We make cordless floor-care appliances and want a household window cleaning robot to sell beside them.
Many customers cannot safely reach the outside of upper-floor windows, so the outer face of the glass is the one to clean.

1. It works on glazing from 15 to 28 mm thick. A user changes from one thickness to another in under a minute, without tools.
2. It stays where it is on a vertical pane when its batteries are flat.
3. The whole robot weighs 3.2 kg at most.
4. On the glass it covers no more than 235 x 235 mm and stands no more than 55 mm off it, so that it passes window handles. A safety line is not counted.
5. It climbs a vertical pane at 80 mm/s or more, runs two hours on a charge and carries 40 ml of detergent.
6. It turns back at a window frame, and also at the open edge of frameless glass.
7. An adult pulls it off the glass with no more than 80 N.
8. Whatever is outdoors meets sun, detergent and splashes. It is taken in when it rains.
9. It charges from our present 19 V adapter, which has a 5.5 x 2.1 mm barrel plug.
10. Above a street it hangs on our present safety reel, whose hook closes round a bar of up to 12 mm.
11. Users change the cleaning cloths without tools.
12. We plan 20,000 a year, at a factory cost of no more than €140.

We have our own injection presses, press shop, board line and assembly cells. Regular suppliers do forging, turning, extrusion, die casting, blow moulding, sintering, milling, cold heading, rubber, investment casting, springs, laser-cut sheet, die cutting, plating and painting.

The designer's answer:

**Holding on through the glass**

The pair of needs that decides the layout is 3.2 kg on a vertical pane and flat batteries. The weight is 31.4 N. A suction robot is one unit instead of two, but it lets go when its fan stops. Permanent magnets hold without power, at the price of a second unit on the other face. I use that split: the indoor unit drives on dry glass, and the outdoor unit is dragged along and only scrubs.

Magnets at a fixed height would pull far harder on 15 mm glazing than on 28 mm. I estimate 92 N with 39.6 mm between the magnets' faces and 200 N with 26.6 mm; both need measuring. Loose shims get lost. A motorised lift needs a motor, a driver and a sensor for something that is set once per home, so the cost aim decides for a hand knob. It turns an M8 screw that lifts four neodymium discs, 50 x 10 mm, by 13 mm in 10.4 turns. At the thick end the gap is 28 + 4.6 + 7.0 = 39.6 mm, at the thin end 15 + 17.6 + 7.0 = 39.6 mm. The thread's lead angle is about 3.2 degrees, so it holds its setting.

Someone will leave the knob down on 15 mm glazing, so 200 N is the load case for the whole clamp path. The magnets hang on a 3 mm cross of S355, which also closes their flux. Across the nut's hole it sees 2 x 50 N x 38.5 mm on a section of 21 x 3 mm, about 120 N/mm².

**One axle under the clamp**

Four wheels or two belts would scrub sideways in every turn. Two wheels on one axle, 161 mm apart, turn on the spot and put most of the clamp force on driven rubber. The unit then leans: the wheels' holding torque of 0.69 N m over 52.5 mm puts about 13 N on one pair of PTFE glides. That leaves 79 N on the tyres. Standing still asks for a friction of 0.40, and climbing against 6.4 N of pad drag, which leans the unit harder, asks for 0.50.

Each 44 mm wheel needs (31.4 + 6.4) x 0.022 / 2 = 0.42 N m. A 25 mm planetary gearmotor gives 0.7 N m at 45 rpm on 12 V, which is 104 mm/s. Its gearbox lies inside the hollow wheel, which keeps the unit narrow. A planetary gear can be driven backwards, so the motor has a magnetic detent on its rotor: 0.0025 x 216 = 0.54 N m at the wheel, against 0.35 N m from the weight.

The gearbox shaft should not carry the clamp. A 30 x 37 x 4 mm ball bearing, rated 1.1 kN, sits under the middle of the tread on a die-cast aluminium cup round the motor. It carries 100 N at worst. From the lift screw the force runs through a nylon washer into a stamped stainless bridge between the two cups, so the plastic floor is not the beam. The bridge's middle sees 100 N x 80.5 mm = 8.05 N m, about 180 N/mm² at the top of its walls. Annealed 304 yields at about 210, so the margin is slim. If the measured pull comes near 230 N, the bridge needs higher walls or harder strip.

Each wheel also tips its cup about the cup's screws. If the lug alone resisted, it would pry on the bridge's edge, 3.8 mm from the screws, with about 380 N a screw. Two heels therefore reach inboard to horns on the bridge, 20.2 mm from the screws, and the pull drops to about 113 N each.

**Scrubbing with one motor**

The outdoor unit has four 75 mm pads, 77 mm apart across the travel and 92 mm along it. Four motors would mean four drivers and more weight. One gearmotor turns a 16-tooth pinion, two 77-tooth gears mesh with it, and each of those turns a neighbour the other way, so the pads' reaction torques cancel. At 3.2 N a pad, a friction of 0.5 and a mean radius of 26 mm, four pads need 0.17 N m. The motor gives 0.05 x 77 / 16 = 0.24 N m, at 54 rpm.

If the pads took the whole clamp force they would stall. Each floats 1.7 mm against a spring, and two free idlers take the remaining 79 N. Each shaft passes through a ring magnet, behind a lip seal.

The tank holds about 41 ml: 46.3 ml inside, less some 5 ml for the cap and fittings. A weighted pickup follows the liquid on a vertical pane, and a small pump feeds two nozzles.

**Frames and open edges**

Each unit has a sprung bumper at both ends, with 2.5 mm of travel and two microswitches, so a hit on a corner also registers. The outdoor unit reports by radio, since no cable can join the two. For frameless glass, sprung plungers sit 67 mm ahead of and behind the axle and drop 3 mm past an edge. Their cone is 4.3 mm high, so the edge lifts them again on the way back.

**Making and assembling it**

At 20,000 a year, moulds and press tools pay. The housings are moulded with mostly 2 mm walls and 0.6 degrees of draft: ABS for the indoor cover, ASA for the outdoor one because of the sun, PC-ABS for the indoor base, and ASA-PC for the outdoor base, the idlers' holders and both handles. Bridge, magnet cross and magnet backing are stamped, and the sixteen roller pins are cold-headed. The wheel hubs are sintered, which gives hexagon and flatted bore without machining. Lift screw and pad shafts are turned. I buy motors, magnets, bearings, seals, pump, switches and packs.

The drive unit builds upward from its base: bridge, motor cups, wheels, bumpers, magnet carriage, deck with boards and battery, then the cover with eight screws from below, and the knob last. The magnets are screwed to their cross in a non-magnetic jig, with witness holes that show which ones face north to the glass. In the cleaner, the shafts and gears go in before a frame that carries the upper bushes, motor, tank, battery and board. Its flap is glued on from the side once the cover is screwed down. Wires keep to the walls and pass over the motors, clear of magnets and gears. Pack, supply and motor plugs differ in size.

Cloths pull off hook-and-loop, one screw frees each disc, and the glides are self-adhesive. The batteries are reached only by opening the housings.

**Check against the brief**

- Glazing of 15 to 28 mm: met, with the same 39.6 mm at both ends. The change takes 10.4 turns of the knob; the time is to be tested.
- Holding with flat batteries: the detents give 1.5 times the need. Tyre grip is to be tested, on dusty glass too, and so is how far the free-rolling outdoor unit sags before the magnets' sideways pull holds it.
- Mass: estimated at 3.0 kg, to be weighed. The magnets alone are 1.1 kg.
- Size: met with the handles folded. The indoor unit is 210 x 203 x 49 mm, the outdoor one 206 x 202 x 42 mm.
- Speed: to be tested near the end of a charge. The pack's nominal 11.1 V gives about 104 x 11.1 / 12 = 96 mm/s, but 9 V only about 78, a miss. The controller therefore ends each run at 9.6 V: 104 x 9.6 / 12 = 83 mm/s.
- Two hours: to be tested, down to those 9.6 V. Climbing should draw about 2 x 0.6 A x 0.42 / 0.7 = 0.72 A from 2.2 Ah, plus a little for the electronics, but steady full rated load would empty the pack in under two hours. The outdoor pack lasts 1.8 / (0.45 + 0.2 + 0.04) = 2.6 hours even at full rated load.
- Detergent: met, 41 ml.
- Frames and edges: missed at an open edge alongside the path, otherwise to be tested. Such an edge is not sensed, because both plungers lie on the centre line, so a wheel can run off and the robot fall.
- Pull-off: 53 N indoors and 61 N outdoors by levers from the estimated 92 N, so to be tested with the knob set right. With the knob left down on 15 mm glazing it is missed, at about 130 N. The robot does not start then: the outdoor Hall sensors must first read a rightly set knob, within limits to be measured. Turned up on the glass, the knob cuts the 130 N to 61 N.
- Sun and splashes: to be tested. The seam is lapped except at the bumpers' slots and along 57 mm at the rocker and socket, the key has a film over it, and a soft TPU flap covers the outdoor charging socket and rocker, which would otherwise be open to splashes. It hangs 0.1 mm or more off the housing and leaves a slit of 1 x 2.7 mm at each end of its hinge, one of which faces up on the pane, so it sheds water but does not seal. The bumpers reach in through four open slots in the end walls, two of them facing up; these need shielding, or the board a coating. The outdoor base and handle are ASA-PC, since PC-ABS weathers less well. The PP filler cap needs a light-stabilised grade.
- Adapter: met, with one 5.5 x 2.1 mm socket, rated 24 V, in each unit.
- Safety reel: the outdoor handle's bar, 8.5 x 7.6 mm, takes the hook, but only when raised, since the folded bar has 0.5 mm beside it. The raised handle stands up to 79 mm off the glass, so the height limit is missed with the reel in use. The catch load is to be tested.
- Cloths: met for the four pads, which pull off by hand. Missed for the two edge strips, which are glued to their bumpers.
- Cost: not costed; a priced parts list has to be set against the €140 before release. The hand knob, the single pad motor and the undriven outdoor unit serve it.

Two cleaning limits remain. The pads leave a 2 mm line between them to the edge strips, and they stop about 27 mm short of a frame at the sides, or 29 mm where the indoor unit touches first. Whether that border is acceptable is a question for you.

None of these changes is in the model below yet; all three hold up its release.

1. Set a plunger ahead of and behind each tyre, four in place of two; their room has to be worked out.
2. Hollow the outdoor cover round the folded bar until the reel's hook closes there; the battery may have to move.
3. Hold the edge strips on with hook-and-loop, and thin them by its 1.5 mm.

design.py (build123d, millimetres) builds the pieces and their assembly, and ends with product, the parts list, where each made piece names the folder of its shop programs. Its other words: bodies: what moves as one, the first standing still; joins: how the copies of a body hold; joints: a tree, each at 0 in the pose drawn; stops: copies that meet at the end of a range; couples: gears, screws, belts and cables; followers: pushed along until they touch; rolls: how it runs on the floor; springs: their two ends; cables: drawn only; order: each copy with the way it comes from, and how far; show: about six seconds of the product at work; along: threaded on before the wire is fixed; limbs: a latch, tab or flap that bends as part of its piece; yearly: how many are made in a year; spec: the ratings, loads, sizes and flows of such a product; drives: what moves each axis; tools: tool points with their payload. Part 1 of 4:

FILE: design.py
"""Two-part magnetic window cleaning robot for 15 to 28 mm glazing.

 
In each unit X runs along the axle, Y along the travel and Z away from the glass."""
import functools
import math

from build123d import *


# ---------------------------------------------------------------- mouldings and screws
WALL = 2
RIB = 1.4
DRAFT = 0.6
BOSS_D, PILOT_D, CLEAR_D = 6.4, 2.3, 3.2  # for 2.9 thread-forming screws
SMALL_BOSS_D, SMALL_PILOT_D, SMALL_CLEAR_D = 4.8, 1.7, 2.4  # for 2.2 thread-forming screws
WELL_D, WELL_BORE, WELL_FLOOR, WELL_HOLE_D = 10, 6.8, 2.5, 3.7  # hollow boss that sinks a case screw
COLLAR_H = 1.5  # its collar, which centres the boss above
SHUT_OFF = 3  # lean of the faces on which a mould's halves shut
DRILL_PAST = 2.75  # how far the drill goes past the M3 threads in shaft ends
WELD_MELT = 0.3  # what an ultrasonic weld melts away

# ---------------------------------------------------------------- drive unit: skin
HALF, KNEE_Y, SLANT = 98.5, 44, 9.5  # plan of the bumpers; all other outlines are set in from it
UNDER_Z, SEAM_Z, RIM_Z, TOP_Z = 3, 19.5, 29, 48
FLOOR_Z = UNDER_Z + WALL
BASE_INSET, BASE_R = 16.5, 8
LIP_INSET, LIP_R, LIP_Z, LEDGE_Z = 3.2, 16, 31, 34.5
SIDE_INSET, SIDE_R, SHOULDER_Z = 9.5, 13, 42.5
TOP_INSET, TOP_R = 17.5, 9
CHEEK_X, CHEEK_Y = 95.5, 31.5
POCKET_X, POCKET_Y = 61.5, 24
DISH_X, DISH_Y, DISH_R, DISH_Z, DISH_SLOPE = 32.5, 26, 15, 35, 24
PANEL_X, PANEL_Y0, PANEL_Y1, PANEL_R, PANEL_DEEP = 37, -72, -30, 9, 0.4
EYE_AT, EYE_D = (-27.5, -46), 10  # infrared window
LAMPS, LAMP_D = [(-19, -52.5), (-7.8, -38), (7.8, -38), (19, -52.5)], 3
KEYS, KEY_D = [(-7.8, -52.5), (7.8, -52.5)], 10
KEY_WINDOW_D = 14  # lets the overlay flex over a key
BAY_X, BAY_W, BAY_Y0, BAY_STEP_Y, BAY_Y1 = 57.5, 19, -71, -48.5, -32  # recess for rocker and socket
ROCKER_AT, SOCKET_AT = (BAY_X, -58.5, 42), (BAY_X, -41, 45.2)
END_SCREW, SIDE_SCREW, DECK_SCREW = (36, 82), (71.5, 32), (0, 21.3)
DIMPLE_AT, DIMPLE_D, DIMPLE_DEEP = (67, 76), 2.5, 0.6
GLIDE_AT, GLIDE, GLIDE_Z, RUNNER_Z = (67, 52.5), (7, 25, 1.5), 0.7, 1.4
LABEL = (58, 33, 0.3)

# ---------------------------------------------------------------- handle
HANDLE_IN, HANDLE_OUT, HANDLE_Y, HANDLE_BAR_Y, HANDLE_BACK_Y = 53.5, 66.5, 48, 80.5, 89
HANDLE_T, HANDLE_GAP, HANDLE_DEEP, PIVOT_DOWN = 7.6, 0.5, 8, 3.9
DOWEL_D, DOWEL_HOLE_D, HANDLE_PIN_L, PIVOT_BLOCK_L = 3, 2.92, 20, 22
TAB_W, TAB_T, TAB_SLIT, TAB_TOP, NUB_BITE, NUB_Z = 4, 0.95, 1, 2.4, 0.3, -2.8  # a spring tab in the bar holds the handle folded with about 6 N
TAB_X, TAB_ROOM, TAB_BACKING = -31, 2.3, (12, 2)  # the tab lies where a pull hardly bends the bar, whose wall runs on behind it
HANDLE_BLEND, EDGE_BLEND = 0.7, 1
LIFT_NICK = (42, 2)  # for a fingertip under the bar

# ---------------------------------------------------------------- bumpers and guide rollers
BUMPER_WALL, BUMPER_R, BUMPER_END_Y, BUMPER_SEAM_Z, BUMPER_TOP_Z = 2.2, 18, 35, 17.5, 30.6
SILL_INSET, SILL_END_Y, SILL_Z = 11.2, 48, 2.5  # flange along the bumper's lower edge
BUMPER_TRAVEL = 2.5
GUIDE_X, GUIDE_Y, GUIDE_W, GUIDE_H = 64, 76, 6, 7.4  # square post that carries a bumper
TROUGH_W, TROUGH_H, TROUGH_FLOOR, TROUGH_PLAY = 9.6, 7, 1.5, 0.2
TROUGH_END = GUIDE_Y - GUIDE_W / 2 - 0.08 - WALL  # works the bumper's switch
SPRING_D, SPRING_WIRE, SPRING_L = 5, 0.45, 16.5
KEEPER_W, KEEPER_Y, KEEPER_T = 11, (-4.5, 17.3), 0.8  # plate on the post that holds down trough and spring
CORNER_ROLLER, SIDE_ROLLER = (85.5, 95.5), (99.3, 41)
ROLLER_D, ROLLER_H, ROLLER_Z, ROLLER_HUB_D, ROLLER_ROOM = 11.5, 5.5, 2.5, 8.4, 13.2
POST_D, POST_Z = 6, 8.3
PIN_HEAD_D, PIN_HEAD_H, PIN_D, PIN_TAIL_D, PIN_Z, PIN_TIP_Z = 5, 1, 3, 2.5, 2.7, 14.5

# ---------------------------------------------------------------- wheel drive; sizes along the axle count from the middle
WHEEL_D, TYRE_W, TRACK = 44, 35, 161
AXLE_Z = WHEEL_D / 2
TYRE_IN, TYRE_OUT = (TRACK - TYRE_W) / 2, (TRACK + TYRE_W) / 2
RIM_IN, RIM_D, WEB_IN, WEB_OUT = 62.2, 40.4, 90.5, 92.5
TRIM_D, TRIM_IN, TRIM_OUT, TRIM_AF, TRIM_GAP, SPOKES = 33, 95.6, 97.3, 9.8, 0.4, 6
HUB_IN, HUB_OUT, HUB_AF, HUB_FLANGE_D, RIM_BOSS_OUT = 88, 95.2, 9.2, 12.6, 94.6
BEARING_BORE, BEARING_D, BEARING_W, BEARING_IN = 30, 37, 4, 78.5  # 6706-2RS
MOTOR_FACE, MOTOR_D, GEARBOX_L, CAN_L, MOTOR_HOLES = 85, 25, 25, 31, 19
MOTOR_PILOT_D, MOTOR_SHAFT_D, MOTOR_FLAT = 10, 6, 2.5
CUP_IN, CUP_PARTING, CUP_OUT, CUP_D = 52, 59.3, 87.5, 32
LUG_AT, LUG_IN, LUG_Y, LUG_T = (55.2, 18.8), 51, 22, 4.6
# A wheel's load tips its bracket about the lugs; two heels carry that into horns on the bridge's walls, and the screws take pull only.
HEEL_IN, HEEL_Y, HORN_X, HORN_RAMP = 30.5, (12.5, 17.5), (31, 35), 2
BRIDGE_T, BRIDGE_X, BRIDGE_Y, BRIDGE_TAB_Z, BRIDGE_EDGE_Z = 1.2, 59, 14, 13, 13.6
RELIEF_W, RELIEF_Z = 2.4, 11  # notches beside the bridge's tabs
LUG_Z = BRIDGE_TAB_Z + BRIDGE_T
HORN_Z = LUG_Z + (CUP_PARTING - HORN_X[1]) * math.tan(math.radians(DRAFT))

# ---------------------------------------------------------------- magnet lift
# Neighbouring magnets have opposite poles, in both units; those at the witness marks turn north to the glass.
# With 39.6 between their faces they pull about 92 N, and 200 N if the knob is left down on 15 mm glazing.
MAGNET_AT, MAGNET_D, MAGNET_H, MAGNET_Z, MAGNET_SINK = (38.5, 46), 50, 10, 4.6, 1
LIFT, LEAD, SCREW_D = 13, 1.25, 8
TUBE_IN_D, TUBE_OUT_D = 50.6, 54
PLATE_Z, PLATE_T, LOBE_D, ARM_W, CROTCH_R = MAGNET_Z + MAGNET_H, 3, 48, 19, (28, 3)
LOBE_FLAT_X, LOBE_CORNER_R = 51, 3  # the lobes end in flats, so that at full lift no steel lies under the bare tags of rocker and socket
WITNESS_AT, WITNESS_D = (42, 60), 4
PLATE_TOP = PLATE_Z + PLATE_T
ARM_ANGLE = math.degrees(math.atan2(MAGNET_AT[1], MAGNET_AT[0]))
THRUST_Z, THRUST_H, THRUST_D, FOOT_D = FLOOR_Z + BRIDGE_T, 1, 10, 5  # nylon washer M5
SHOULDER_H, UNDERCUT_D, UNDERCUT_L = 1.5, 6.2, 1.9
NUT_Z, NUT_TOP, NUT_D, NUT_SPIGOT_D = THRUST_Z + THRUST_H + SHOULDER_H, PLATE_TOP + 1, 16, 12
DECK_Z, LEG_Z = 31, 12
DECK_TOP = DECK_Z + WALL
THREAD_END_Z, STEM_D, STEM_TOP_Z, STEM_THREAD = NUT_TOP + LIFT, 6, 43.5, 5.1
STOP_D, STOP_T, CROSS_PIN_D, CROSS_PIN_L = 18, 1.6, 2, 12  # ISO 7093 washer and ISO 8752 pin
STOP_TOP = THREAD_END_Z + STOP_T
CROSS_PIN_Z = STOP_TOP + CROSS_PIN_D / 2 + 0.05

# ---------------------------------------------------------------- knob
KNOB_D, KNOB_Z, KNOB_TOP, FLUTES, KNOB_CAP_D, KNOB_WELL_Z, NICK_ANGLE = 27, 38, 49, 12, 14.2, 45.2, 30
KNOB_HUB_D, CATCH_Z, CATCH_W, CATCH_T, CATCH = 12.6, 41.3, 3, 1, 0.35  # hub, and the cap's two catches

# ---------------------------------------------------------------- edge plungers and microswitches
PLUNGER_Y, PLUNGER_FOOT_D, PLUNGER_NECK_D, PLUNGER_D = 67, 14, 16, 19.6
PLUNGER_TIP_D, PLUNGER_CONE = 1.6, 4.3  # the cone is higher than drop and pitch together, so a glass edge always lifts it
PLUNGER_DROP, PLUNGER_RISE, PLUNGER_SEAT, PLUNGER_STOP_Z, PLUNGER_CAM_Z = 3, 1.5, 5, 6, 9.6
PLUNGER_TOP = DECK_Z - PLUNGER_RISE
EDGE_SPRING_D, EDGE_SPRING_WIRE = 10, 0.6
SWITCH_L, SWITCH_H, SWITCH_T, SWITCH_PITCH, SWITCH_HOLE = 12.8, 6.5, 5.8, 6.5, 2
LEVER_AT, LEVER_L, LEVER_LIFT, SWITCH_PIN_X, SWITCH_PIN_Y = (-5.4, 5.3), 10.8, 12.5, 5.08, -5
BUMPER_SWITCH = (68.7, TROUGH_END - 8.4)
EDGE_SWITCH = (-3.4, PLUNGER_Y - 15.7)

# ---------------------------------------------------------------- boards, packs and panel parts
BOARD_T, PANEL_BOARD_T = 1.6, 1.2
MAIN_BOARD, MAIN_BOARD_Z = (-64, 36, -77, -31), 35.6
MAIN_BOARD_SCREWS = [(-60, -73), (-60, -35), (32, -73), (0, -35)]
PANEL_BOARD, PANEL_BOARD_Z = (-35, 25, -65, -33), 41.2
PANEL_BOARD_SCREWS, POST_HOLE_D = [(-17, -41), (17, -41), (0, -61)], 6
# Plugs: the middle of the row of pins, the way that row runs, the number of pins and their pitch. Pack, supply and motors each have a size of their own.
MAIN_PLUGS = {"battery": (-51.5, -37.3, 180, 3, 2), "left motor": (-42, -37.3, 180, 2, 2), "right motor": (31, -37.3, 180, 2, 2), "supply": (29.7, -58, 90, 5, 2),
              "rear switches": (-55.5, -47, 0, 6, 1), "front switches": (-58, -62, 90, 6, 1), "panel": (-18, -72, 0, 9, 1)}
PANEL_PLUG, PANEL_LINES = (-18, -61.5, 0, 9, 1), ["+3V3", "GND", "KEY1", "KEY2", "IR", "LAMP1", "LAMP2", "LAMP3", "LAMP4"]
CLEANER_PLUGS = {"battery": (-17.5, -70.7, 0, 3, 2), "supply": (-24.7, -61, 270, 5, 2), "pad motor": (24.7, -62, 90, 2, 2), "pump": (17, -73, 0, 2, 1), "bumpers": (16, -34, 0, 8, 1)}
LENS_T, OVERLAY_T = 1.2, 0.2
PACK, PACK_Y, FOAM, BAY_DEEP = (96, 48, 12.1), 53.5, (60, 40, 0.5), 0.8  # three cells of 4 x 47 x 95, with a tenth of that free above them to swell
PACK_EAR = (16, 10, 9)  # the pack's protection board
ROCKER_RIM, ROCKER_CUT, ROCKER_DEEP, TAG_L = (15, 10.5, 1.5), (13.5, 8.5), 8, 2.5
SOCKET_RIM, SOCKET_CUT, SOCKET_DEEP = (10.5, 9.5, 0.8), (9.3, 8.3), 11

# ---------------------------------------------------------------- cleaning unit
C_AT = (225, 205)
C_FACE_Z, C_FLOOR_Z, C_SEAM_Z, C_SHOULDER_Z, C_TOP_Z = 4, 6.5, 17.5, 32, 41
C_SIDE_X, C_KNEE_Y, C_SLANT, C_STEP_Y = 98, 35, 10.5, 77
C_END_X, C_END_Y, C_END_R, C_CHAMFER = 86.5, 92.8, 16, 8
C_BUMPER_X, C_BUMPER_R, C_BUMPER_END_Y, C_BUMPER_Z, C_BUMPER_TOP_Z = 91, 19, 81, 4.5, 31
C_CORNER_ROLLER, C_SIDE_ROLLER = (85, 95), (97, 35)
C_COVER_SCREW, C_FRAME_SCREWS = (82.5, 66), [(0, 69.7), (0, -69.7), (46, 0), (-46, 0)]
C_DIMPLE_AT, POLE_MARK_AT = (64, 87), (59.5, 25)
C_LIP_INSET, C_LIP_H = 1.15, 1.2  # lap at the seam, against splashes
IDLER_X, IDLER_Z, IDLER_D, IDLER_L, IDLER_CORE_D, IDLER_PIN_L = 73, 8.5, 18, 22, 14, 40
GLASS_Z = IDLER_Z - IDLER_D / 2
STRIP, PILE = (112, 4, 3.5), 0.5  # the strips stand proud of the idlers by the pile that the glass presses flat
PAD_PROUD, PAD_FLOAT, PAD_SPRING_D, PAD_SPRING_WIRE = 0.8, 1.7, 7.6, 0.6
PAD_D, PAD_T, HOOK_T, DISC_T, DISC_EYE_D, DISC_EYE_DEEP = 75, 1.5, 0.75, 1.6, 18.5, 0.3
PAD_Z = GLASS_Z - PAD_PROUD
DISC_Z = PAD_Z + PAD_T + 2 * HOOK_T
SHAFT_D, SHAFT_FLAT, SHAFT_Z, DISC_HUB_Z, SHAFT_TIP_D, SHAFT_TOP_Z, SHAFT_THREAD = 6, 2.5, 4.5, 8.3, 4, 35, 6.5
SEAL_D, SEAL_H, SEAL_Z, BUSH_D, RING_BORE, BACKING_T = 12, 3, 10.4, 8, 16, 1
BUSH_Z = C_FLOOR_Z + MAGNET_H
LINK_X, LINK_Y = (36.5, 57), (57, 65.5)  # links of the magnet backing
SHAFT_COLLAR_Z, SHAFT_COLLAR_D = BUSH_Z + 1, 8
MODULE, GEAR_TEETH, PINION_TEETH, BACKLASH, GEAR_Z, GEAR_W = 1, 77, 16, 0.3, 18.1, 3
PINION_Z, PINION_W, GATE_SINK = GEAR_Z - 0.2, GEAR_W + PAD_FLOAT + 0.3, 0.6
PINION_X = MAGNET_AT[0] - math.sqrt((MODULE * (GEAR_TEETH + PINION_TEETH) / 2) ** 2 - MAGNET_AT[1] ** 2)
FRAME_Z, FRAME_FOOT_Z, PILOT_PLAY = 23.2, 14.5, 0.1
TOP_BUSH_D, TOP_BUSH_Z, TOP_FLANGE_D, TOP_FLANGE_T, PAD_WASHER_T = 5.5, 31.5, 8, 0.75, 0.5
PAD_WASHER_Z = TOP_BUSH_Z - TOP_FLANGE_T - PAD_WASHER_T
PAD_SPRING_L, SHAFT_SHOULDER_Z = PAD_WASHER_Z - GEAR_Z - GEAR_W, PAD_WASHER_Z - PAD_FLOAT
FRAME_TOP = FRAME_Z + 1.8
PAD_MOTOR_SCREWS, PAD_MOTOR_EAR_Z = [(38, 12.5), (38, -12.5)], 29
PAD_MOTOR_PILOT_D, PAD_MOTOR_SHAFT_D, PAD_MOTOR_FLAT = 7, 4, 1.5
HOLDER_X, HOLDER_MID_X, HOLDER_Y, SADDLE_X, SADDLE_W = 21, 12.9, 10.8, 16.5, 5.5
NOZZLES, NOZZLE_D, NOZZLE_BORE, ORIFICE_D, HOSE_Z, BARB_D, BARB_L = [(-21, -10), (21, 10)], 4.7, 0.8, 0.5, 9, 2.8, 7
TANK, TANK_WALL, TANK_TOP_Z, TANK_OUTLET = (-66, 23.2, -26.5, 26.5), 1.2, 36.8, (-22, 0)
LID_TOP = TANK_TOP_Z + TANK_WALL
OUTLET_D, OUTLET_Z, GLAND_D, GLAND_Z, GLAND_H, OUTLET_CORD = 3, 16, 5.3, 18, 2.2, 1.5  # the tank plugs into its coupling through an O-ring
COUPLING_D, COUPLING_Z, COUPLING_TOP, COUPLING_TAIL, COUPLING_BORE, COUPLING_PEG_D = 8, 13, 22, 9, 0.9, 4
PICKUP_X, PICKUP_D, PICKUP_L = -45, 5, 16
FILLER_D, CAP_D, CAP_Z, CAP_WALL, CAP_BAR, VENT_AT = 36, 46, 32.4, 1.3, 3, (0, 9)
BAYONET_W, BAYONET_OUT, BAYONET_T, BAYONET_RAMP, CAP_TURN = 10, 1.4, 2.2, 0.8, 90
GASKET_IN_D, GASKET_D, GASKET_T = 40.4, 52.4, 1.5  # squeezed to 1 by the cap's flange and by the cover
PUMP_Y, PUMP_PORT_X, PUMP_SCREWS, PUMP_EAR_Z = -25, 3, [(9, -30), (-9, -30)], 12
TEE_AT, HOSE_KNEE = (PUMP_PORT_X, NOZZLES[1][1]), (-9, NOZZLES[1][1])
C_PACK, C_BOARD, C_BOARD_Z = (64, 48, 12), (-31, 31, -77, -30), 28
C_BOARD_SCREWS, C_KEY_AT, C_LAMP_AT, KEY_TONGUE = [(-27, -73), (-27, -34), (27, -73), (27, -34)], (0, -52), (13, -52), 19
C_FILM, C_KEY_WINDOW_D, C_FILM_DEEP = (-13, 18, -64, -40), 17, 0.3
C_ROCKER_AT, C_SOCKET_AT = (1.5 - C_SIDE_X, -12, 19), (0.4 - C_SIDE_X, 6.5, C_SEAM_Z + SOCKET_CUT[1] / 2)
C_FLAP, FLAP_PROUD, FLAP_T = (-22, 16.5, 8.3, 28.6, 31.8), 3.8, 1.2  # clears the rocker, and stays inside the side rollers

LOW = (Align.CENTER, Align.CENTER, Align.MIN)
CUT = Mode.SUBTRACT


# ================================================================ sketches and features that many pieces share
def lean(height, angle=DRAFT):
    return abs(height) * math.tan(math.radians(angle))


def quad(x, y):
    return [(x, y), (-x, y), (-x, -y), (x, -y)]


def opposite(*points):
    return [*points, *[(-x, -y) for x, y in points]]


def rect(x0, x1, y0, y1, r=0):
    with BuildSketch() as sketch:
        with Locations(((x0 + x1) / 2, (y0 + y1) / 2)):
            RectangleRounded(abs(x1 - x0), abs(y1 - y0), r) if r else Rectangle(abs(x1 - x0), abs(y1 - y0))
    return sketch.faces()


def centred(x, y, length, width, r=0):
    return rect(x - length / 2, x + length / 2, y - width / 2, y + width / 2, r)


def left_right(faces):
    return [*faces, *[face.mirror(Plane.YZ) for face in faces]]


def both_ends(faces):
    return [*faces, *[face.rotate(Axis.Z, 180) for face in faces]]


def flatted(d, flat):
    """A round with one flat toward +X."""
    with BuildSketch() as sketch:
        Circle(d / 2)
        with Locations((flat + d / 2, 0)):
            Rectangle(d, d, mode=CUT)
    return sketch.faces()


def hexagon(across_flats):
    with BuildSketch() as sketch:
        RegularPolygon(across_flats / 2, 6, major_radius=False)
    return sketch.faces()


def pad(faces, z0, z1, draft=DRAFT, mode=Mode.ADD):
    """Extrudes outlines from z0 to z1; they narrow on the way by the draft."""
    facing = [face if face.normal_at().Z > 0 else -face for face in faces]
    prisms = [extrude(face, abs(z1 - z0), taper=draft, mode=Mode.PRIVATE) for face in facing]
    prisms = [Pos(0, 0, z0) * (prism if z1 > z0 else prism.mirror(Plane.XY)) for prism in prisms]
    return prisms[0] if mode == Mode.PRIVATE else add(prisms, mode=mode)


def pins(points, d, z0, z1, draft=DRAFT, mode=Mode.ADD):
    """Round bosses or holes, d across at z0, that narrow toward z1 by the draft."""
    radii = [d / 2, d / 2 - lean(z1 - z0, draft)][:: 1 if z1 > z0 else -1]
    with Locations(*[(x, y, min(z0, z1)) for x, y in points]):
        if draft:
            return Cone(*radii, abs(z1 - z0), align=LOW, mode=mode)
        return Cylinder(d / 2, abs(z1 - z0), align=LOW, mode=mode)


def holes(points, d, z0, z1, draft=0):
    return pins(points, d, z0, z1, draft, CUT)


def turned(*profile, at=((0, 0),), mode=Mode.ADD):
    """Revolves a profile of (radius, z) about Z, at each of the given places."""
    with BuildPart() as ring:
        with BuildSketch(Plane.XZ):
            Polygon(*profile, align=None)
        revolve(axis=Axis.Z)
    with Locations(*at):
        return add(ring.part, mode=mode)


def stacked(*levels, mode=Mode.ADD):
    """A ruled loft through (outline, z) levels."""
    return loft([Pos(0, 0, z) * faces[0] for faces, z in levels], ruled=True, mode=mode)


def tapered_plan(side, knee, slant, end, inset, r):
    """Parallel sides that turn in by the slant beyond the knee, and square ends."""
    knee -= lean(inset, slant / 2)
    corner = (side - inset - lean(end - inset - knee, slant), end - inset)
    right = [(corner[0], -corner[1]), (side - inset, -knee), (side - inset, knee), corner]
    with BuildSketch() as sketch:
        Polygon(*right, *[(-x, -y) for x, y in right], align=None)
        if r:
            fillet([v for v in sketch.vertices() if abs(v.Y) > knee + 1], r)
    return sketch.faces()


def plan(inset, r):
    return tapered_plan(HALF, KNEE_Y, SLANT, HALF, inset, r)


def screw_wells(points, under, top):
    """Counterbores from the glass side, with a clearance hole through their floor."""
    holes(points, WELL_BORE, under, top - WELL_FLOOR, DRAFT)
    holes(points, WELL_HOLE_D, top - WELL_FLOOR, top)


def collars(points, top):
    inner, outer = BOSS_D / 2 + 0.4, WELL_D / 2 - 0.3
    turned((inner, top), (outer, top), (outer - 0.03, top + COLLAR_H), (inner + 0.15, top + COLLAR_H), (inner, top + COLLAR_H - 0.6), at=points)


def handle_slot(grow):
    """The U that the folded handle lies in, grown all round."""
    gap = HANDLE_GAP + grow
    with BuildSketch() as sketch:
        add(rect(-HANDLE_OUT - gap, HANDLE_OUT + gap, HANDLE_Y - HANDLE_T / 2 - 0.2 - grow, HALF + 5))
        add(rect(gap - HANDLE_IN, HANDLE_IN - gap, 0, HANDLE_BAR_Y - gap, 4.5 - grow), mode=CUT)
    return sketch.faces()


def handle_keep(top):
    """Takes the slot's walls and the pivot blocks out of a cover's room."""
    pad(handle_slot(WALL), top, top - HANDLE_DEEP - WALL, mode=CUT)
    middle = (HANDLE_IN + HANDLE_OUT) / 2
    pad(left_right(centred(middle, HANDLE_Y, PIVOT_BLOCK_L, 7.5)), top, top - HANDLE_DEEP - WALL + 0.5, mode=CUT)


def pin_saddles(top):
    """Notches, open toward the glass, in which the handle's pins turn."""
    reach = (PIVOT_BLOCK_L - HANDLE_OUT + HANDLE_IN) / 2 + 0.5
    with BuildPart() as saddles:
        for x0, x1 in ((HANDLE_IN - reach, HANDLE_IN - 0.1), (HANDLE_OUT + 0.1, HANDLE_OUT + reach)):
            with BuildSketch(Plane.YZ.offset(x0)):
                with Locations((HANDLE_Y, top - PIVOT_DOWN)):
                    Circle(DOWEL_D / 2 + 0.1)
                    Polygon((-1.6, 0), (-1.75, -7), (1.75, -7), (1.6, 0), align=None)
            extrude(amount=x1 - x0)
        mirror(about=Plane.YZ)
    return saddles.part


def nub_notch(top, reach=1):
    """The notch in the slot's wall that the handle's nub snaps into; it runs out to the back by reach."""
    deep = NUB_BITE + 0.2
    with BuildPart() as notch:
        with Locations((TAB_X, HANDLE_BAR_Y - HANDLE_GAP - deep, top - PIVOT_DOWN + NUB_Z)):
            Box(TAB_W + 1.2, deep + reach, 2 * deep, align=(Align.CENTER, Align.MIN, Align.CENTER))
    return notch.part


def nub_seat(top):
    """The notch, and a lead-in above it."""
    wall = HANDLE_BAR_Y - HANDLE_GAP
    with BuildPart() as lead_in:
        with BuildSketch(Plane.YZ.offset(TAB_X)):
            Polygon((wall + 0.2, top - PIVOT_DOWN - 1), (wall + 0.2, top), (wall - 0.7, top), align=None)
        extrude(amount=TAB_W / 2 + 0.6, both=True)
    add([lead_in.part, nub_notch(top)], mode=CUT)


def guide_posts(floor):
    """Square posts that guide and stop the bumpers, and seat their springs, which slip down a lead-in."""
    top, half = floor + GUIDE_H, GUIDE_W / 2
    for x, y in quad(GUIDE_X, GUIDE_Y):
        pad(centred(x, y, GUIDE_W, GUIDE_W), floor, top - 1)
        rest = 2 * (half - lean(GUIDE_H - 1))
        stacked((centred(x, y, rest, rest), top - 1), (centred(x, y - math.copysign(0.3, y), rest - 0.1, rest - 0.7), top))
    holes(quad(GUIDE_X, GUIDE_Y), PILOT_D + 0.08, top, floor + 0.5, DRAFT)


def switch_pegs(switches, floor):
    peg = SWITCH_HOLE / 2 - 0.05
    turned((0, floor), (peg, floor), (peg, floor + SWITCH_T - 0.4), (peg - 0.3, floor + SWITCH_T), (0, floor + SWITCH_T), at=[(x + dx, y) for x, y in switches for dx in (-SWITCH_PITCH / 2, SWITCH_PITCH / 2)])


def troughs(floor):
    """A bumper's two spring troughs; the ends of their slots meet the guide posts."""
    under, near, inside = floor + TROUGH_PLAY, TROUGH_END + WALL, GUIDE_W / 2 + 0.3
    seat = GUIDE_Y + GUIDE_W / 2 + SPRING_L + 0.05
    pad(left_right(rect(GUIDE_X - TROUGH_W / 2, GUIDE_X + TROUGH_W / 2, TROUGH_END, HALF - 1.5)), under, under + TROUGH_H)
    pad(left_right(rect(GUIDE_X - inside, GUIDE_X + inside, near, seat)), under + TROUGH_H, under + TROUGH_FLOOR, mode=CUT)
    slot = rect(GUIDE_X - inside + lean(TROUGH_H - TROUGH_FLOOR), GUIDE_X + inside - lean(TROUGH_H - TROUGH_FLOOR), near + lean(TROUGH_H - TROUGH_FLOOR), GUIDE_Y + GUIDE_W / 2 + BUMPER_TRAVEL)
    pad(left_right(slot), under, under + TROUGH_FLOOR, 0, CUT)


def roller_posts(points):
    top = BUMPER_SEAM_Z
    turned((0, POST_Z), (POST_D / 2 - 0.1, POST_Z), (POST_D / 2, top - 1), (POST_D / 2 - 1, top), (0, top), at=points)


def roller_seats(points):
    """Room for the rollers, and the holes that their pins are pressed into."""
    holes(points, ROLLER_ROOM, 1, POST_Z, DRAFT)
    bore = PIN_TAIL_D / 2 - 0.025
    turned((0, POST_Z), (bore + 0.15, POST_Z), (bore + 0.04, POST_Z + 0.3), (bore, PIN_TIP_Z - 3.2), (bore, PIN_TIP_Z - 0.3), (bore - 0.1, PIN_TIP_Z + 1), (0, PIN_TIP_Z + 1), at=points, mode=CUT)


# ================================================================ drive unit
def wheel_pockets(grow):
    return both_ends(rect(POCKET_X - grow, HALF + 20, -POCKET_Y - grow, POCKET_Y + grow, 2.5 + grow))


def axle_notches(toward):
    """Where the motor brackets pass the pocket walls; open upward (1) or downward (-1)."""
    r = CUP_D / 2 + 0.15
    with BuildPart() as notches:
        with BuildSketch(Plane.YZ.offset(POCKET_X - WALL - 0.6)):
            with Locations((0, AXLE_Z)):
                Circle(r)
                Polygon((-r, 0), (r, 0), (r + 0.1, 3 * toward), (-r - 0.1, 3 * toward), align=None)
        extrude(amount=WALL + 3)
        closed = AXLE_Z - toward * r
        pad(centred(0, 0, 2 * POCKET_X + 0.1 + 2 * lean(r + 3, SHUT_OFF), 2 * CUP_D), AXLE_Z + 3 * toward, closed - 0.1 * toward, SHUT_OFF, Mode.INTERSECT)
        mirror(about=Plane.YZ)
    return notches.part


def dish(grow):
    """The knob's dish; with grow, the back of its wall."""
    wider = grow / math.cos(math.radians(DISH_SLOPE))
    with BuildPart() as bowl:
        pad(centred(0, 0, 2 * (DISH_X + wider), 2 * (DISH_Y + wider), DISH_R + wider), TOP_Z, DISH_Z - grow, DISH_SLOPE)
        fillet(bowl.faces().sort_by(Axis.Z)[0].edges(), 5 + grow)
    return bowl.part


def switch_bay(grow, mode):
    x0, x1 = BAY_X - BAY_W / 2 - grow, BAY_X + BAY_W / 2 + grow
    pad(rect(x0, x1, BAY_Y0 - grow, BAY_Y1 + grow, 3 + grow), TOP_Z, SOCKET_AT[2] - grow, 10, mode)
    step = lean(TOP_Z - SOCKET_AT[2] + grow, 10)
    pad(rect(x0 + step, x1 - step, BAY_Y0 - grow + step, BAY_STEP_Y + grow, 3 + grow - step), SOCKET_AT[2] - grow, ROCKER_AT[2] - grow, 10, mode)


def cover_room():
    ceiling, skirt = TOP_Z - WALL, BASE_INSET + WALL
    with BuildPart() as room:
        stacked((plan(SIDE_INSET + WALL, SIDE_R - WALL), LIP_Z), (plan(SIDE_INSET + WALL + 0.2, SIDE_R - WALL), SHOULDER_Z - 1.1), (plan(BASE_INSET - 1, SIDE_R - 4), SHOULDER_Z + 1.5))
        pad(plan(BASE_INSET - 0.3, BASE_R), ceiling, LIP_Z - 1, mode=CUT)
        pad(rect(-HALF, HALF, -CHEEK_Y - 0.2, CHEEK_Y + 0.2), ceiling, LIP_Z - 1, mode=CUT)
        pad(plan(skirt, BASE_R - WALL), SEAM_Z, ceiling)
        pad(centred(0, 0, 2 * (CHEEK_X - WALL), 2 * (CHEEK_Y - WALL)), SEAM_Z, LEDGE_Z + 2)
        for x, z in ((HALF - SIDE_INSET + 1.5, SHOULDER_Z - 3.2), (HALF - SIDE_INSET - 2, SHOULDER_Z - 0.5)):
            pad(centred(0, 0, 2 * x, 2 * (CHEEK_Y - WALL - lean(LEDGE_Z + 2 - SEAM_Z))), LEDGE_Z + 2, z)
        pad(wheel_pockets(WALL + lean(TOP_Z - SEAM_Z)), TOP_Z, SEAM_Z, mode=CUT)
        add(dish(WALL), mode=CUT)
        handle_keep(TOP_Z)
        switch_bay(WALL, CUT)
        pad(left_right(centred(END_SCREW[0], -END_SCREW[1], BOSS_D + 0.6, BOSS_D + 0.6)), ceiling, SHOULDER_Z + 1, mode=CUT)
    return room.part


@functools.cache
def make_cover():
    slope = (TOP_Z - SHOULDER_Z) / (TOP_INSET - SIDE_INSET)
    crest = HALF - TOP_INSET

    def chamfer_z(x):
        return TOP_Z - (x - crest) * slope

    with BuildPart() as cover:
        stacked((plan(LIP_INSET, LIP_R), LIP_Z), (plan(LIP_INSET + 0.1, LIP_R - 0.1), LEDGE_Z))
        fillet(cover.faces().sort_by(Axis.Z)[-1].edges(), 2.4)
        stacked((plan(SIDE_INSET - 0.3, SIDE_R), LEDGE_Z), (plan(SIDE_INSET, SIDE_R), SHOULDER_Z), (plan(TOP_INSET, TOP_R), TOP_Z))
        for z, r in ((TOP_Z, 4), (SHOULDER_Z, 2.5)):
            fillet(cover.edges().filter_by_position(Axis.Z, z - 0.01, z + 0.01), r)
        with BuildSketch(Plane.XZ) as cheeks:  # the cheeks carry the chamfer on, out to the wheels
            right = [(CHEEK_X + 0.1, SEAM_Z), (CHEEK_X - 0.2, chamfer_z(CHEEK_X - 0.2)), (crest + 3, chamfer_z(crest + 3))]
            Polygon(*right, *[(-x, z) for x, z in right[::-1]], align=None)
            fillet(cheeks.vertices().group_by(Axis.Y)[1], 4)
        sides = extrude(amount=CHEEK_Y + 1, both=True, mode=Mode.PRIVATE)
        add(sides & pad(centred(0, 0, 2 * HALF, 2 * CHEEK_Y + 0.4), LIP_Z, TOP_Z + 1, mode=Mode.PRIVATE))
        add(sides & pad(centred(0, 0, 2 * HALF, 2 * CHEEK_Y + 0.4), LIP_Z, SEAM_Z - 1, mode=Mode.PRIVATE))
        pad(plan(BASE_INSET - 0.05, BASE_R), LIP_Z, RIM_Z)
        add(dish(0), mode=CUT)
        fillet([e for e in cover.edges().filter_by_position(Axis.Z, TOP_Z - 0.01, TOP_Z + 0.01) if e.center().X ** 2 + e.center().Y ** 2 < 45 ** 2], 4)
        pad(wheel_pockets(lean(TOP_Z - SEAM_Z)), TOP_Z, SEAM_Z, mode=CUT)
        fillet([e for e in cover.edges().filter_by_position(Axis.Z, TOP_Z - 0.01, TOP_Z + 0.01) if abs(e.center().Y) < 1 and abs(abs(e.center().X) - POCKET_X) < 1], EDGE_BLEND)
        add(cover_room(), mode=CUT)
        pad(handle_slot(0), TOP_Z, TOP_Z - HANDLE_DEEP, mode=CUT)
        add(pin_saddles(TOP_Z), mode=CUT)
        nub_seat(TOP_Z)
        add(axle_notches(-1), mode=CUT)
        switch_bay(0, CUT)
        fillet([e for e in cover.edges() if abs(e.center().Z - TOP_Z) < 0.01 and math.dist((e.center().X, e.center().Y), (BAY_X, BAY_Y0)) < 1], EDGE_BLEND)
        pad(centred(*ROCKER_AT[:2], *ROCKER_CUT[::-1]), ROCKER_AT[2], ROCKER_AT[2] - WALL, 0, CUT)
        pad(centred(*SOCKET_AT[:2], *SOCKET_CUT), SOCKET_AT[2], ROCKER_AT[2] - WALL, 0, CUT)
        pad(rect(-PANEL_X, PANEL_X, PANEL_Y0, PANEL_Y1, PANEL_R), TOP_Z, TOP_Z - PANEL_DEEP, 0, CUT)
        for points, d in (([EYE_AT], EYE_D + 0.2), (LAMPS, LAMP_D), (KEYS, KEY_WINDOW_D)):
            holes(points, d, TOP_Z - WALL, TOP_Z)
        journal = STOP_TOP + 0.4
        turned((0, DISH_Z), (11.6, DISH_Z), (11.5, KNOB_Z - 0.5), (9.9, KNOB_Z - 0.5), (9.8, journal + WALL), (0, journal + WALL))  # collar under the knob
        holes([(0, 0)], STOP_D + 1, DISH_Z - WALL, journal)  # the stop washer is shut in under it
        holes([(0, 0)], KNOB_HUB_D + 0.3, journal, journal + WALL)
        (front_right, front_left), rear = quad(*END_SCREW)[2:], quad(*END_SCREW)[:2]
        for points, top, floor in ((quad(*SIDE_SCREW), TOP_Z - WALL, 0), ([front_right, front_left], chamfer_z(END_SCREW[1] + BOSS_D / 2) - 0.5, 0), (rear, TOP_Z - HANDLE_DEEP - WALL, 0.4)):
            pins(points, BOSS_D + 2 * lean(top - RIM_Z), top, RIM_Z)
            holes(points, PILOT_D + 0.1, RIM_Z, top + floor, DRAFT)
    return cover.part


def wall_notches(wall_y, floor, top):
    """Slots in a base's end walls, through which the bumpers' troughs reach in."""
    wider = lean(top - floor, SHUT_OFF)
    half = TROUGH_W / 2 + 0.6 + wider
    with BuildPart() as notches:
        pad(both_ends(left_right(rect(GUIDE_X - half, GUIDE_X + half, wall_y - WALL - 3 - wider, wall_y + 0.1 + wider))), top, floor, SHUT_OFF)
    return notches.part


def base_notches():
    return wall_notches(HALF - BASE_INSET, FLOOR_Z, RIM_Z + 1)


def cheek_gap():
    """Where the cover's cheeks come down into the base."""
    with BuildPart() as gap:
        pad(centred(0, 0, 2 * HALF + 40, 2 * CHEEK_Y + 1.8), RIM_Z, SEAM_Z, SHUT_OFF)
    return gap.part


def runners():
    """Ramped rims on the glass side, with a pocket for each glide."""
    width, length, thick = GLIDE
    for x, y in quad(*GLIDE_AT):
        stacked((centred(x, y, width + 1.6, length + 1.6, 3.3), RUNNER_Z), (centred(x, y, width + 5.6, length + 8, 5.5), UNDER_Z))
        pad(centred(x, y, width + 0.3, length + 0.3, 2.65), RUNNER_Z, GLIDE_Z + thick, 0, CUT)


@functools.cache
def make_base():
    ends, sides, middle = quad(*END_SCREW), quad(*SIDE_SCREW), opposite(DECK_SCREW)
    with BuildPart() as room:
        pad(plan(BASE_INSET + WALL, BASE_R - WALL), RIM_Z, FLOOR_Z)
        pad(centred(0, 0, 2 * (CHEEK_X - WALL), 2 * (CHEEK_Y - WALL)), SEAM_Z, FLOOR_Z)
        pad(wheel_pockets(WALL + lean(SEAM_Z - FLOOR_Z)), FLOOR_Z, RIM_Z, mode=CUT)
        holes(ends, WELL_D, FLOOR_Z, RIM_Z, DRAFT)
    with BuildPart() as base:
        foot = BASE_INSET + lean(RIM_Z - UNDER_Z)
        stacked((plan(foot + 1.2, BASE_R - 1.2), UNDER_Z), (plan(foot, BASE_R), UNDER_Z + 1.2), (plan(BASE_INSET, BASE_R), RIM_Z))
        pad(centred(0, 0, 2 * CHEEK_X, 2 * CHEEK_Y, 1.5), SEAM_Z, UNDER_Z)
        pins(ends, WELL_D + 0.2, RIM_Z, FLOOR_Z + 1)
        pad(wheel_pockets(lean(SEAM_Z - UNDER_Z)), UNDER_Z, RIM_Z, mode=CUT)
        add(room.part, mode=CUT)
        add(cheek_gap(), mode=CUT)
        add(axle_notches(1), mode=CUT)
        add(base_notches(), mode=CUT)
        # magnet tubes, slotted for the arms of the magnet plate
        pins(quad(*MAGNET_AT), TUBE_OUT_D, FLOOR_Z, DECK_Z)
        holes(quad(*MAGNET_AT), TUBE_IN_D + 2 * lean(DECK_Z - MAGNET_Z), DECK_Z, MAGNET_Z - 0.3, DRAFT)
        for angle in (ARM_ANGLE, -ARM_ANGLE):
            pad(both_ends([f.rotate(Axis.Z, angle) for f in centred(38, 0, 14, ARM_W + 1.2)]), DECK_Z, PLATE_Z - 1, mode=CUT)
        pins(sides, WELL_D, FLOOR_Z, RIM_Z)
        for x, y in sides:  # webs that tie the side wells to the pocket walls
            pad(centred(x, math.copysign(POCKET_Y + 3, y), 6, 3), FLOOR_Z, SEAM_Z - 1)
        pins(middle, WELL_D - 0.3, FLOOR_Z, LEG_Z)
        collars(sides, RIM_Z)
        collars(middle, LEG_Z)
        screw_wells(ends + sides, UNDER_Z, RIM_Z)
        screw_wells(middle, UNDER_Z, LEG_Z)
        pins(quad(*LUG_AT), BOSS_D + 0.2, FLOOR_Z, BRIDGE_TAB_Z)
        holes(quad(*LUG_AT), PILOT_D, FLOOR_Z - 0.6, BRIDGE_TAB_Z)
        for y in (LUG_AT[1], -LUG_AT[1]):  # ribs that tie the bracket bosses to the pocket walls
            pad(both_ends(rect(LUG_AT[0] + 2, POCKET_X - 1, y - 1.5, y + 1.5)), FLOOR_Z, BRIDGE_TAB_Z - 1)
        guide_posts(FLOOR_Z)
        switch_pegs(quad(*BUMPER_SWITCH) + opposite(EDGE_SWITCH), FLOOR_Z)
        pins(opposite((0, PLUNGER_Y)), PLUNGER_NECK_D + 1.4, FLOOR_Z, PLUNGER_STOP_Z, 0)
        holes(opposite((0, PLUNGER_Y)), PLUNGER_FOOT_D + 0.3, UNDER_Z, PLUNGER_STOP_Z)
        runners()
        holes(quad(*DIMPLE_AT), DIMPLE_D, UNDER_Z, UNDER_Z + DIMPLE_DEEP)
        pad(centred(0, 0, *LABEL[:2], 6), UNDER_Z, UNDER_Z + LABEL[2], 0, CUT)
    return base.part


def pack_bay(pack, floor):
    """Low ribs round a battery pack."""
    x, y = pack[0] / 2 + 0.3 + RIB / 2, pack[1] / 2 + 0.3 + RIB / 2
    pad(left_right(centred(x, PACK_Y + 10, RIB, 20)), floor, floor + 4)
    pad(centred(0, PACK_Y - y, 40, RIB) + left_right(centred(18, PACK_Y + y, 16, RIB)), floor, floor + 4)


@functools.cache
def make_deck():
    legs, tubes = opposite(DECK_SCREW), opposite((0, PLUNGER_Y))
    with BuildPart() as deck:
        with BuildSketch(Plane.XY.offset(DECK_Z)) as outline:
            add(rect(-51, 51, 27, 77) + both_ends(rect(-29, 29, 76, 79.5)) + rect(-21, 21, -30, 30) + rect(MAIN_BOARD[0], MAIN_BOARD[1], MAIN_BOARD[2], -29))
            fillet(outline.vertices(), 1)
        extrude(amount=WALL)
        holes([(0, 0)], STOP_D + 1.5, DECK_Z, DECK_TOP)
        pins(legs, BOSS_D + 2 * lean(DECK_Z - LEG_Z), DECK_Z, LEG_Z)
        holes(legs, PILOT_D + 0.1, LEG_Z, LEG_Z + 9, DRAFT)
        holes(legs, CLEAR_D + 0.2, DECK_TOP, LEG_Z + 9, DRAFT)
        guide, pocket, mouth = PLUNGER_D / 2 + 0.05, EDGE_SPRING_D / 2 + 0.2, 21
        turned((guide, DECK_Z), (guide + 0.1, mouth + 0.6), (guide + 0.5, mouth), (guide + 1.4, mouth), (guide + 1.55, DECK_Z), at=tubes)
        turned((pocket, DECK_Z), (pocket + 0.3, DECK_Z - 2.5), (pocket + 1.3, DECK_Z - 2.5), (pocket + 1.4, DECK_Z), at=tubes)
        pad(centred(0, PACK_Y, PACK[0] + 0.4, PACK[1] + 0.4), DECK_TOP, DECK_TOP - BAY_DEEP, 0, CUT)
        pack_bay(PACK, DECK_TOP)
        for points, top in ((MAIN_BOARD_SCREWS, MAIN_BOARD_Z), (PANEL_BOARD_SCREWS, PANEL_BOARD_Z)):
            pins(points, SMALL_BOSS_D + 0.2, DECK_TOP, top)
            holes(points, SMALL_PILOT_D + 0.08, top, DECK_Z, DRAFT)
    return deck.part


def drive_rollers():
    return [(side * x, y) for x, y in (CORNER_ROLLER, SIDE_ROLLER) for side in (1, -1)]


def bumper_plan(inset):
    return plan(inset, max(BUMPER_R - inset, 4))


def behind(y):
    return rect(-HALF - 10, HALF + 10, -HALF - 10, y)


def end_bevels():
    """They turn the bumper's two ends in toward the cheeks."""
    with BuildSketch() as sketch:
        Polygon((HALF - 1.5, BUMPER_END_Y - 0.8), (HALF + 0.4, BUMPER_END_Y - 0.8), (HALF + 0.4, BUMPER_END_Y + 2.6), align=None)
    return left_right(sketch.faces())


@functools.cache
def make_bumper_lower():
    seam, foot = BUMPER_SEAM_Z, lean(BUMPER_SEAM_Z - SILL_Z)
    with BuildPart() as bumper:
        stacked((bumper_plan(foot + 0.6), SILL_Z), (bumper_plan(foot), SILL_Z + 0.6), (bumper_plan(0), seam))
        roller_posts(drive_rollers())
        pad(bumper_plan(1.2), seam, seam + 1.2, 0)  # tongue of the ultrasonic weld
        with BuildPart(mode=Mode.PRIVATE) as ridge:  # its energy director, as moulded
            crest = seam + 1.3 + WELD_MELT
            stacked((bumper_plan(1.4), seam + 1.2), (bumper_plan(1.65), crest))
            stacked((bumper_plan(2), seam + 1.2), (bumper_plan(1.75), crest), mode=CUT)
        pad(bumper_plan(BUMPER_WALL), seam + 1.2, FLOOR_Z, mode=CUT)
        add(ridge.part)
        pad(bumper_plan(SILL_INSET), SILL_Z, FLOOR_Z, 0, CUT)
        pad(rect(-HALF + 2.8, HALF - 2.8, 0, SILL_END_Y), SILL_Z, FLOOR_Z, 0, CUT)
        pad(behind(BUMPER_END_Y + 0.2), seam + 2, SILL_Z, mode=CUT)
        pad(end_bevels(), SILL_Z, seam, mode=CUT)
        pad(left_right(rect(GUIDE_X - TROUGH_W / 2, GUIDE_X + TROUGH_W / 2, HALF - SILL_INSET, HALF - 1.5)), FLOOR_Z, FLOOR_Z + TROUGH_PLAY, 0)
        troughs(FLOOR_Z)
        roller_seats(drive_rollers())
        pad(left_right(rect(HALF - 6, HALF + 1, BUMPER_END_Y - 1, SIDE_ROLLER[1])), 1, POST_Z, mode=CUT)
    return bumper.part


@functools.cache
def make_bumper_upper():
    seam, top = BUMPER_SEAM_Z, BUMPER_TOP_Z
    with BuildPart() as bumper:
        stacked((bumper_plan(0.3), seam), (bumper_plan(0), seam + 0.3), (bumper_plan(0.15), top - 2.4), (bumper_plan(0.9), top - 0.8), (bumper_plan(2.4), top))
        stacked((bumper_plan(BUMPER_WALL), seam), (bumper_plan(BUMPER_WALL + 0.15), top - 3.2), (bumper_plan(BUMPER_WALL + 1.3), top - WALL), mode=CUT)
        pad(bumper_plan(1.1), seam, seam + 1.3, 0, CUT)  # rebate for the lower half's tongue
        pad(bumper_plan(SIDE_INSET - 0.8), top - WALL, top, 0, CUT)
        pad(behind(BUMPER_END_Y + 0.2), top, seam, mode=CUT)
        pad(end_bevels(), top, seam, mode=CUT)
    return bumper.part


def keeper_outline():
    return rect(-KEEPER_W / 2, KEEPER_W / 2, *KEEPER_Y, 1.5)


@functools.cache
def make_spring_keeper():
    with BuildPart() as keeper:
        pad(keeper_outline(), 0, KEEPER_T, 0)
        holes([(0, 0)], CLEAR_D, 0, KEEPER_T)
    return keeper.part


def roller_core(mode=Mode.ADD):
    r, middle = ROLLER_HUB_D / 2, ROLLER_H / 2
    turned((0, 0), (r, 0), (r, middle - 0.7), (r + 0.5, middle - 0.7), (r + 0.5, middle + 0.7), (r, middle + 0.7), (r, ROLLER_H), (0, ROLLER_H), mode=mode)


@functools.cache
def make_roller_hub():
    with BuildPart() as hub:
        roller_core()
        holes([(0, 0)], PIN_D + 0.2, 0, ROLLER_H)
        holes([(0, 0)], PIN_HEAD_D + 0.6, 0, PIN_Z + PIN_HEAD_H - ROLLER_Z + 0.1)
    return hub.part


@functools.cache
def make_roller_tyre():
    with BuildPart() as tyre:
        Cylinder(ROLLER_D / 2, ROLLER_H, align=LOW)
        fillet(tyre.edges().filter_by(GeomType.CIRCLE), 0.7)
        roller_core(CUT)
    return tyre.part


def roller_pin_profile():
    head, neck, tail = PIN_HEAD_D / 2, PIN_D / 2, PIN_TAIL_D / 2
    return [(0, PIN_Z), (head - 0.3, PIN_Z), (head, PIN_Z + 0.3), (head, PIN_Z + PIN_HEAD_H), (neck, PIN_Z + PIN_HEAD_H), (neck, POST_Z), (tail, POST_Z + 0.15), (tail, PIN_TIP_Z - 0.4), (tail - 0.3, PIN_TIP_Z), (0, PIN_TIP_Z)]


@functools.cache
def make_roller_pin():
    with BuildPart() as pin:
        turned(*roller_pin_profile())
    return pin.part


def rim_blank():
    """The outside of the rim, with twelve flutes that the tyre keys into."""
    r = RIM_D / 2
    with BuildPart() as blank:
        turned((0, RIM_IN), (r, RIM_IN), (r - 0.4, WEB_OUT - 1), (r - 1.4, WEB_OUT), (TRIM_D / 2 + TRIM_GAP, WEB_OUT), (TRIM_D / 2 + TRIM_GAP, TRIM_IN), (0, TRIM_IN))
        holes([(p.position.X, p.position.Y) for p in PolarLocations(r + 0.5, 12)], 3.4, WEB_OUT, BEARING_IN + BEARING_W + 1, DRAFT)
    return blank.part


def rim_seat_profile(stock):
    seat, shoulder = BEARING_D / 2 - 0.04 - stock, BEARING_IN + BEARING_W - stock
    return [(BEARING_D / 2 + 0.2, BEARING_IN - 0.6), (seat, BEARING_IN + 0.2), (seat - stock / 4, shoulder), (BEARING_D / 2 - 0.95, shoulder)]


def rim_moulding(stock):
    """The rim, with stock on the bearing seat, which is bored."""
    with BuildPart() as rim:
        add(rim_blank())
        turned((0, RIM_IN), (BEARING_D / 2 + 0.4, RIM_IN), *rim_seat_profile(stock), (BEARING_D / 2 - 1.05, WEB_IN), (0, WEB_IN), mode=CUT)
        holes([(0, 0)], TRIM_D - 3.2, TRIM_IN, WEB_OUT, 3)
        pins([(0, 0)], HUB_AF + 4.5, WEB_OUT, RIM_BOSS_OUT, 3)
        pad(hexagon(HUB_AF + 0.18), WEB_IN, RIM_BOSS_OUT, mode=CUT)
    return rim.part


@functools.cache
def make_wheel_rim():
    return rim_moulding(0)


@functools.cache
def make_tyre():
    with BuildPart() as tyre:
        pins([(0, 0)], WHEEL_D, TYRE_IN, TYRE_OUT, 0)
        fillet(tyre.edges().sort_by(Axis.Z)[-1], 3)
        fillet(tyre.edges().sort_by(Axis.Z)[0], 1)
        holes([(0, 0)], TRIM_D + 2 * TRIM_GAP, TYRE_OUT, TRIM_IN)
        add(rim_blank(), mode=CUT)
    return tyre.part

@functools.cache
def make_hub_trim():
    r = TRIM_D / 2
    with BuildPart() as trim:
        turned((r - 1.9, TRIM_IN), (r, TRIM_IN), (r - 0.1, TYRE_OUT - 0.4), (r - 0.5, TYRE_OUT), (r - 1.4, TYRE_OUT), (r - 1.8, TYRE_OUT - 0.4))
        for angle in range(0, 180, 360 // SPOKES):
            pad([f.rotate(Axis.Z, angle) for f in centred(0, 0, TRIM_D - 2, 1.5)], TRIM_IN, TRIM_IN + 1.2, 6)
        pad(hexagon(HUB_AF + 2.3), TRIM_IN, RIM_BOSS_OUT, 1)
        pad(hexagon(HUB_AF + 2.3), TRIM_IN, HUB_OUT + 1, 8)
        pad(hexagon(TRIM_AF), TRIM_IN, TRIM_OUT, 8)
        pad(hexagon(HUB_AF + 0.2), RIM_BOSS_OUT, HUB_OUT, mode=CUT)
        holes([(0, 0)], 2.8, HUB_OUT, TRIM_OUT)
    return trim.part


def hub_bore():
    return flatted(MOTOR_SHAFT_D + 0.06, MOTOR_FLAT + 0.03)


@functools.cache
def make_wheel_hub():
    with BuildPart() as hub:
        pins([(0, 0)], HUB_FLANGE_D, HUB_IN, WEB_IN, 0)
        pad(hexagon(HUB_AF), WEB_IN, HUB_OUT, 0)
        pad(hub_bore(), HUB_IN, HUB_OUT, 0, CUT)
    return hub.part


def bearing_seat_profile(stock):
    seat, shoulder = BEARING_BORE / 2 + 0.004 + stock, BEARING_IN + stock  # k6
    return [(CUP_D / 2 - 0.3, shoulder), (seat + stock / 2, shoulder), (seat, CUP_OUT - 3), (seat - 0.5, CUP_OUT - 2), (seat - 0.6, CUP_OUT)]


def bracket_casting(stock):
    """The cup that holds a wheel motor, along Z; its lugs lie toward +X, which is the glass."""
    collar, bore = CUP_D / 2, MOTOR_D / 2 + 0.15
    with BuildPart() as cup:
        turned((0, CUP_IN), (collar - 0.7, CUP_IN), (collar - 0.45, CUP_PARTING), (collar, CUP_PARTING), *bearing_seat_profile(stock), (0, CUP_OUT))
        for side in (1, -1):
            pad(rect(AXLE_Z - LUG_Z - LUG_T - 0.1, AXLE_Z - LUG_Z, side * HEEL_Y[0], side * LUG_Y), CUP_PARTING, LUG_IN)
            pad(rect(AXLE_Z - LUG_Z - LUG_T - 0.1, AXLE_Z - LUG_Z, side * HEEL_Y[0], side * HEEL_Y[1]), CUP_PARTING, HEEL_IN)
        holes([(0, 0)], 2 * (bore + lean(MOTOR_FACE - HEEL_IN, 1.7)), HEEL_IN, MOTOR_FACE, 1.7)
        fillet(cup.edges().filter_by_position(Axis.Z, MOTOR_FACE - 0.01, MOTOR_FACE + 0.01), 0.6)
        holes([(0, 0)], MOTOR_PILOT_D + 0.15, MOTOR_FACE, CUP_OUT)
        holes(opposite((0, MOTOR_HOLES / 2)), CLEAR_D, MOTOR_FACE, CUP_OUT)
    return cup.part


@functools.cache
def make_motor_bracket():
    with BuildPart() as bracket:
        add(bracket_casting(0))
        with Locations(*[Location((AXLE_Z - LUG_Z - LUG_T / 2, side * LUG_AT[1], LUG_AT[0]), (0, 90, 0)) for side in (1, -1)]):
            Cylinder(CLEAR_D / 2, 2 * LUG_T, mode=CUT)
    return bracket.part


@functools.cache
def make_bridge():
    t = BRIDGE_T
    with BuildPart() as bridge:
        with BuildSketch(Plane.YZ) as section:
            right = [(BRIDGE_Y, FLOOR_Z), (BRIDGE_Y, BRIDGE_TAB_Z), (LUG_Y + 0.5, BRIDGE_TAB_Z), (LUG_Y + 0.5, LUG_Z), (BRIDGE_Y - t, LUG_Z), (BRIDGE_Y - t, FLOOR_Z + t)]
            Polygon(*right[:3], *right[3:], *[(-y, z) for y, z in right[::-1]], align=None)
            for corners, radius in (((right[0], right[4]), 2 * t), ((right[1], right[5]), t)):
                fillet([v for v in section.vertices() if any(math.dist((abs(v.X), v.Y), c) < 0.01 for c in corners)], radius)
        extrude(amount=BRIDGE_X, both=True)
        inner = 2 * LUG_AT[0] - BRIDGE_X
        pad(centred(0, 0, 2 * inner, 3 * LUG_Y), RELIEF_Z, LUG_Z, 0, CUT)
        pad(both_ends(centred(0, BRIDGE_Y - t / 2, 2 * (inner - RELIEF_W), t)), RELIEF_Z, BRIDGE_EDGE_Z, 0)  # the walls run on up between the tabs
        for y in (BRIDGE_Y, t - BRIDGE_Y):
            with BuildSketch(Plane.XZ.offset(-y)):
                Polygon((HORN_X[0] - HORN_RAMP, BRIDGE_EDGE_Z), (HORN_X[1] + HORN_RAMP, BRIDGE_EDGE_Z), (HORN_X[1], HORN_Z), (HORN_X[0], HORN_Z), align=None)
                mirror(about=Plane.YZ)
            extrude(amount=t)
        fillet([e for e in bridge.edges().filter_by(Axis.Z) if abs(e.center().Y) > LUG_Y], 2)
        holes(quad(*LUG_AT), CLEAR_D, BRIDGE_TAB_Z, LUG_Z)
        holes([(0, 0)], FOOT_D + 0.2, FLOOR_Z, FLOOR_Z + t)
    return bridge.part


def magnet_plate_outline():
    with BuildSketch() as sketch:
        for angle in (ARM_ANGLE, -ARM_ANGLE):
            Rectangle(2 * math.hypot(*MAGNET_AT), ARM_W, rotation=angle)
        with Locations(*quad(*MAGNET_AT)):
            Circle(LOBE_D / 2)
        for crotch, r in zip((lambda v: abs(v.Y) < 0.01, lambda v: abs(v.X) < 0.01), CROTCH_R):
            fillet([v for v in sketch.vertices() if crotch(v)], r)
        Rectangle(2 * LOBE_FLAT_X, 2 * HALF, mode=Mode.INTERSECT)
        fillet([v for v in sketch.vertices() if abs(v.X) > LOBE_FLAT_X - 0.01], LOBE_CORNER_R)
    return sketch.faces()


@functools.cache
def make_magnet_plate():
    with BuildPart() as plate:
        pad(magnet_plate_outline(), 0, PLATE_T, 0)
        holes([(0, 0)], NUT_SPIGOT_D, 0, PLATE_T)
        holes([(0, 0)], NUT_SPIGOT_D + 0.6, 0, 0.3, 45)
        holes(quad(*MAGNET_AT), 3, 0, PLATE_T)  # M3
        holes(opposite(WITNESS_AT), WITNESS_D, 0, PLATE_T)  # they also set the plate on the pins of the jig that holds the magnets
    return plate.part


def lift_nut_profile(staked):
    bore, spigot, flange = SCREW_D / 2, NUT_SPIGOT_D / 2 + 0.02, NUT_D / 2
    head = [(spigot, PLATE_TOP), (spigot + 0.7, PLATE_TOP), (spigot + 0.6, PLATE_TOP + 0.45), (bore + 1.2, PLATE_TOP + 0.6), (bore + 1, NUT_TOP)]
    lead_in = [(spigot, NUT_TOP - 0.6), (spigot - 0.25, NUT_TOP)]
    return [(bore, NUT_Z), (flange, NUT_Z), (flange, PLATE_Z - 0.3), (flange - 0.3, PLATE_Z), (spigot, PLATE_Z), *(head if staked else lead_in), (bore, NUT_TOP)]


@functools.cache
def make_lift_nut(staked=True):  # M8, with its knurled spigot staked over the plate
    with BuildPart() as nut:
        turned(*lift_nut_profile(staked))
    return nut.part


def lead_screw_profile():
    foot, shoulder, neck, thread, stem = FOOT_D / 2 - 0.01, THRUST_D / 2, UNDERCUT_D / 2, SCREW_D / 2, STEM_D / 2
    low, seat, start = FLOOR_Z + 0.2, THRUST_Z + THRUST_H, NUT_Z + UNDERCUT_L
    return [(0, low), (foot - 0.2, low), (foot, low + 0.2), (foot, seat), (shoulder, seat), (shoulder, NUT_Z), (neck, NUT_Z), (neck, start), (thread, start),
            (thread, THREAD_END_Z - 0.4), (thread - 0.4, THREAD_END_Z), (stem, THREAD_END_Z), (stem, STEM_TOP_Z - 0.3), (stem - 0.3, STEM_TOP_Z), (0, STEM_TOP_Z)]
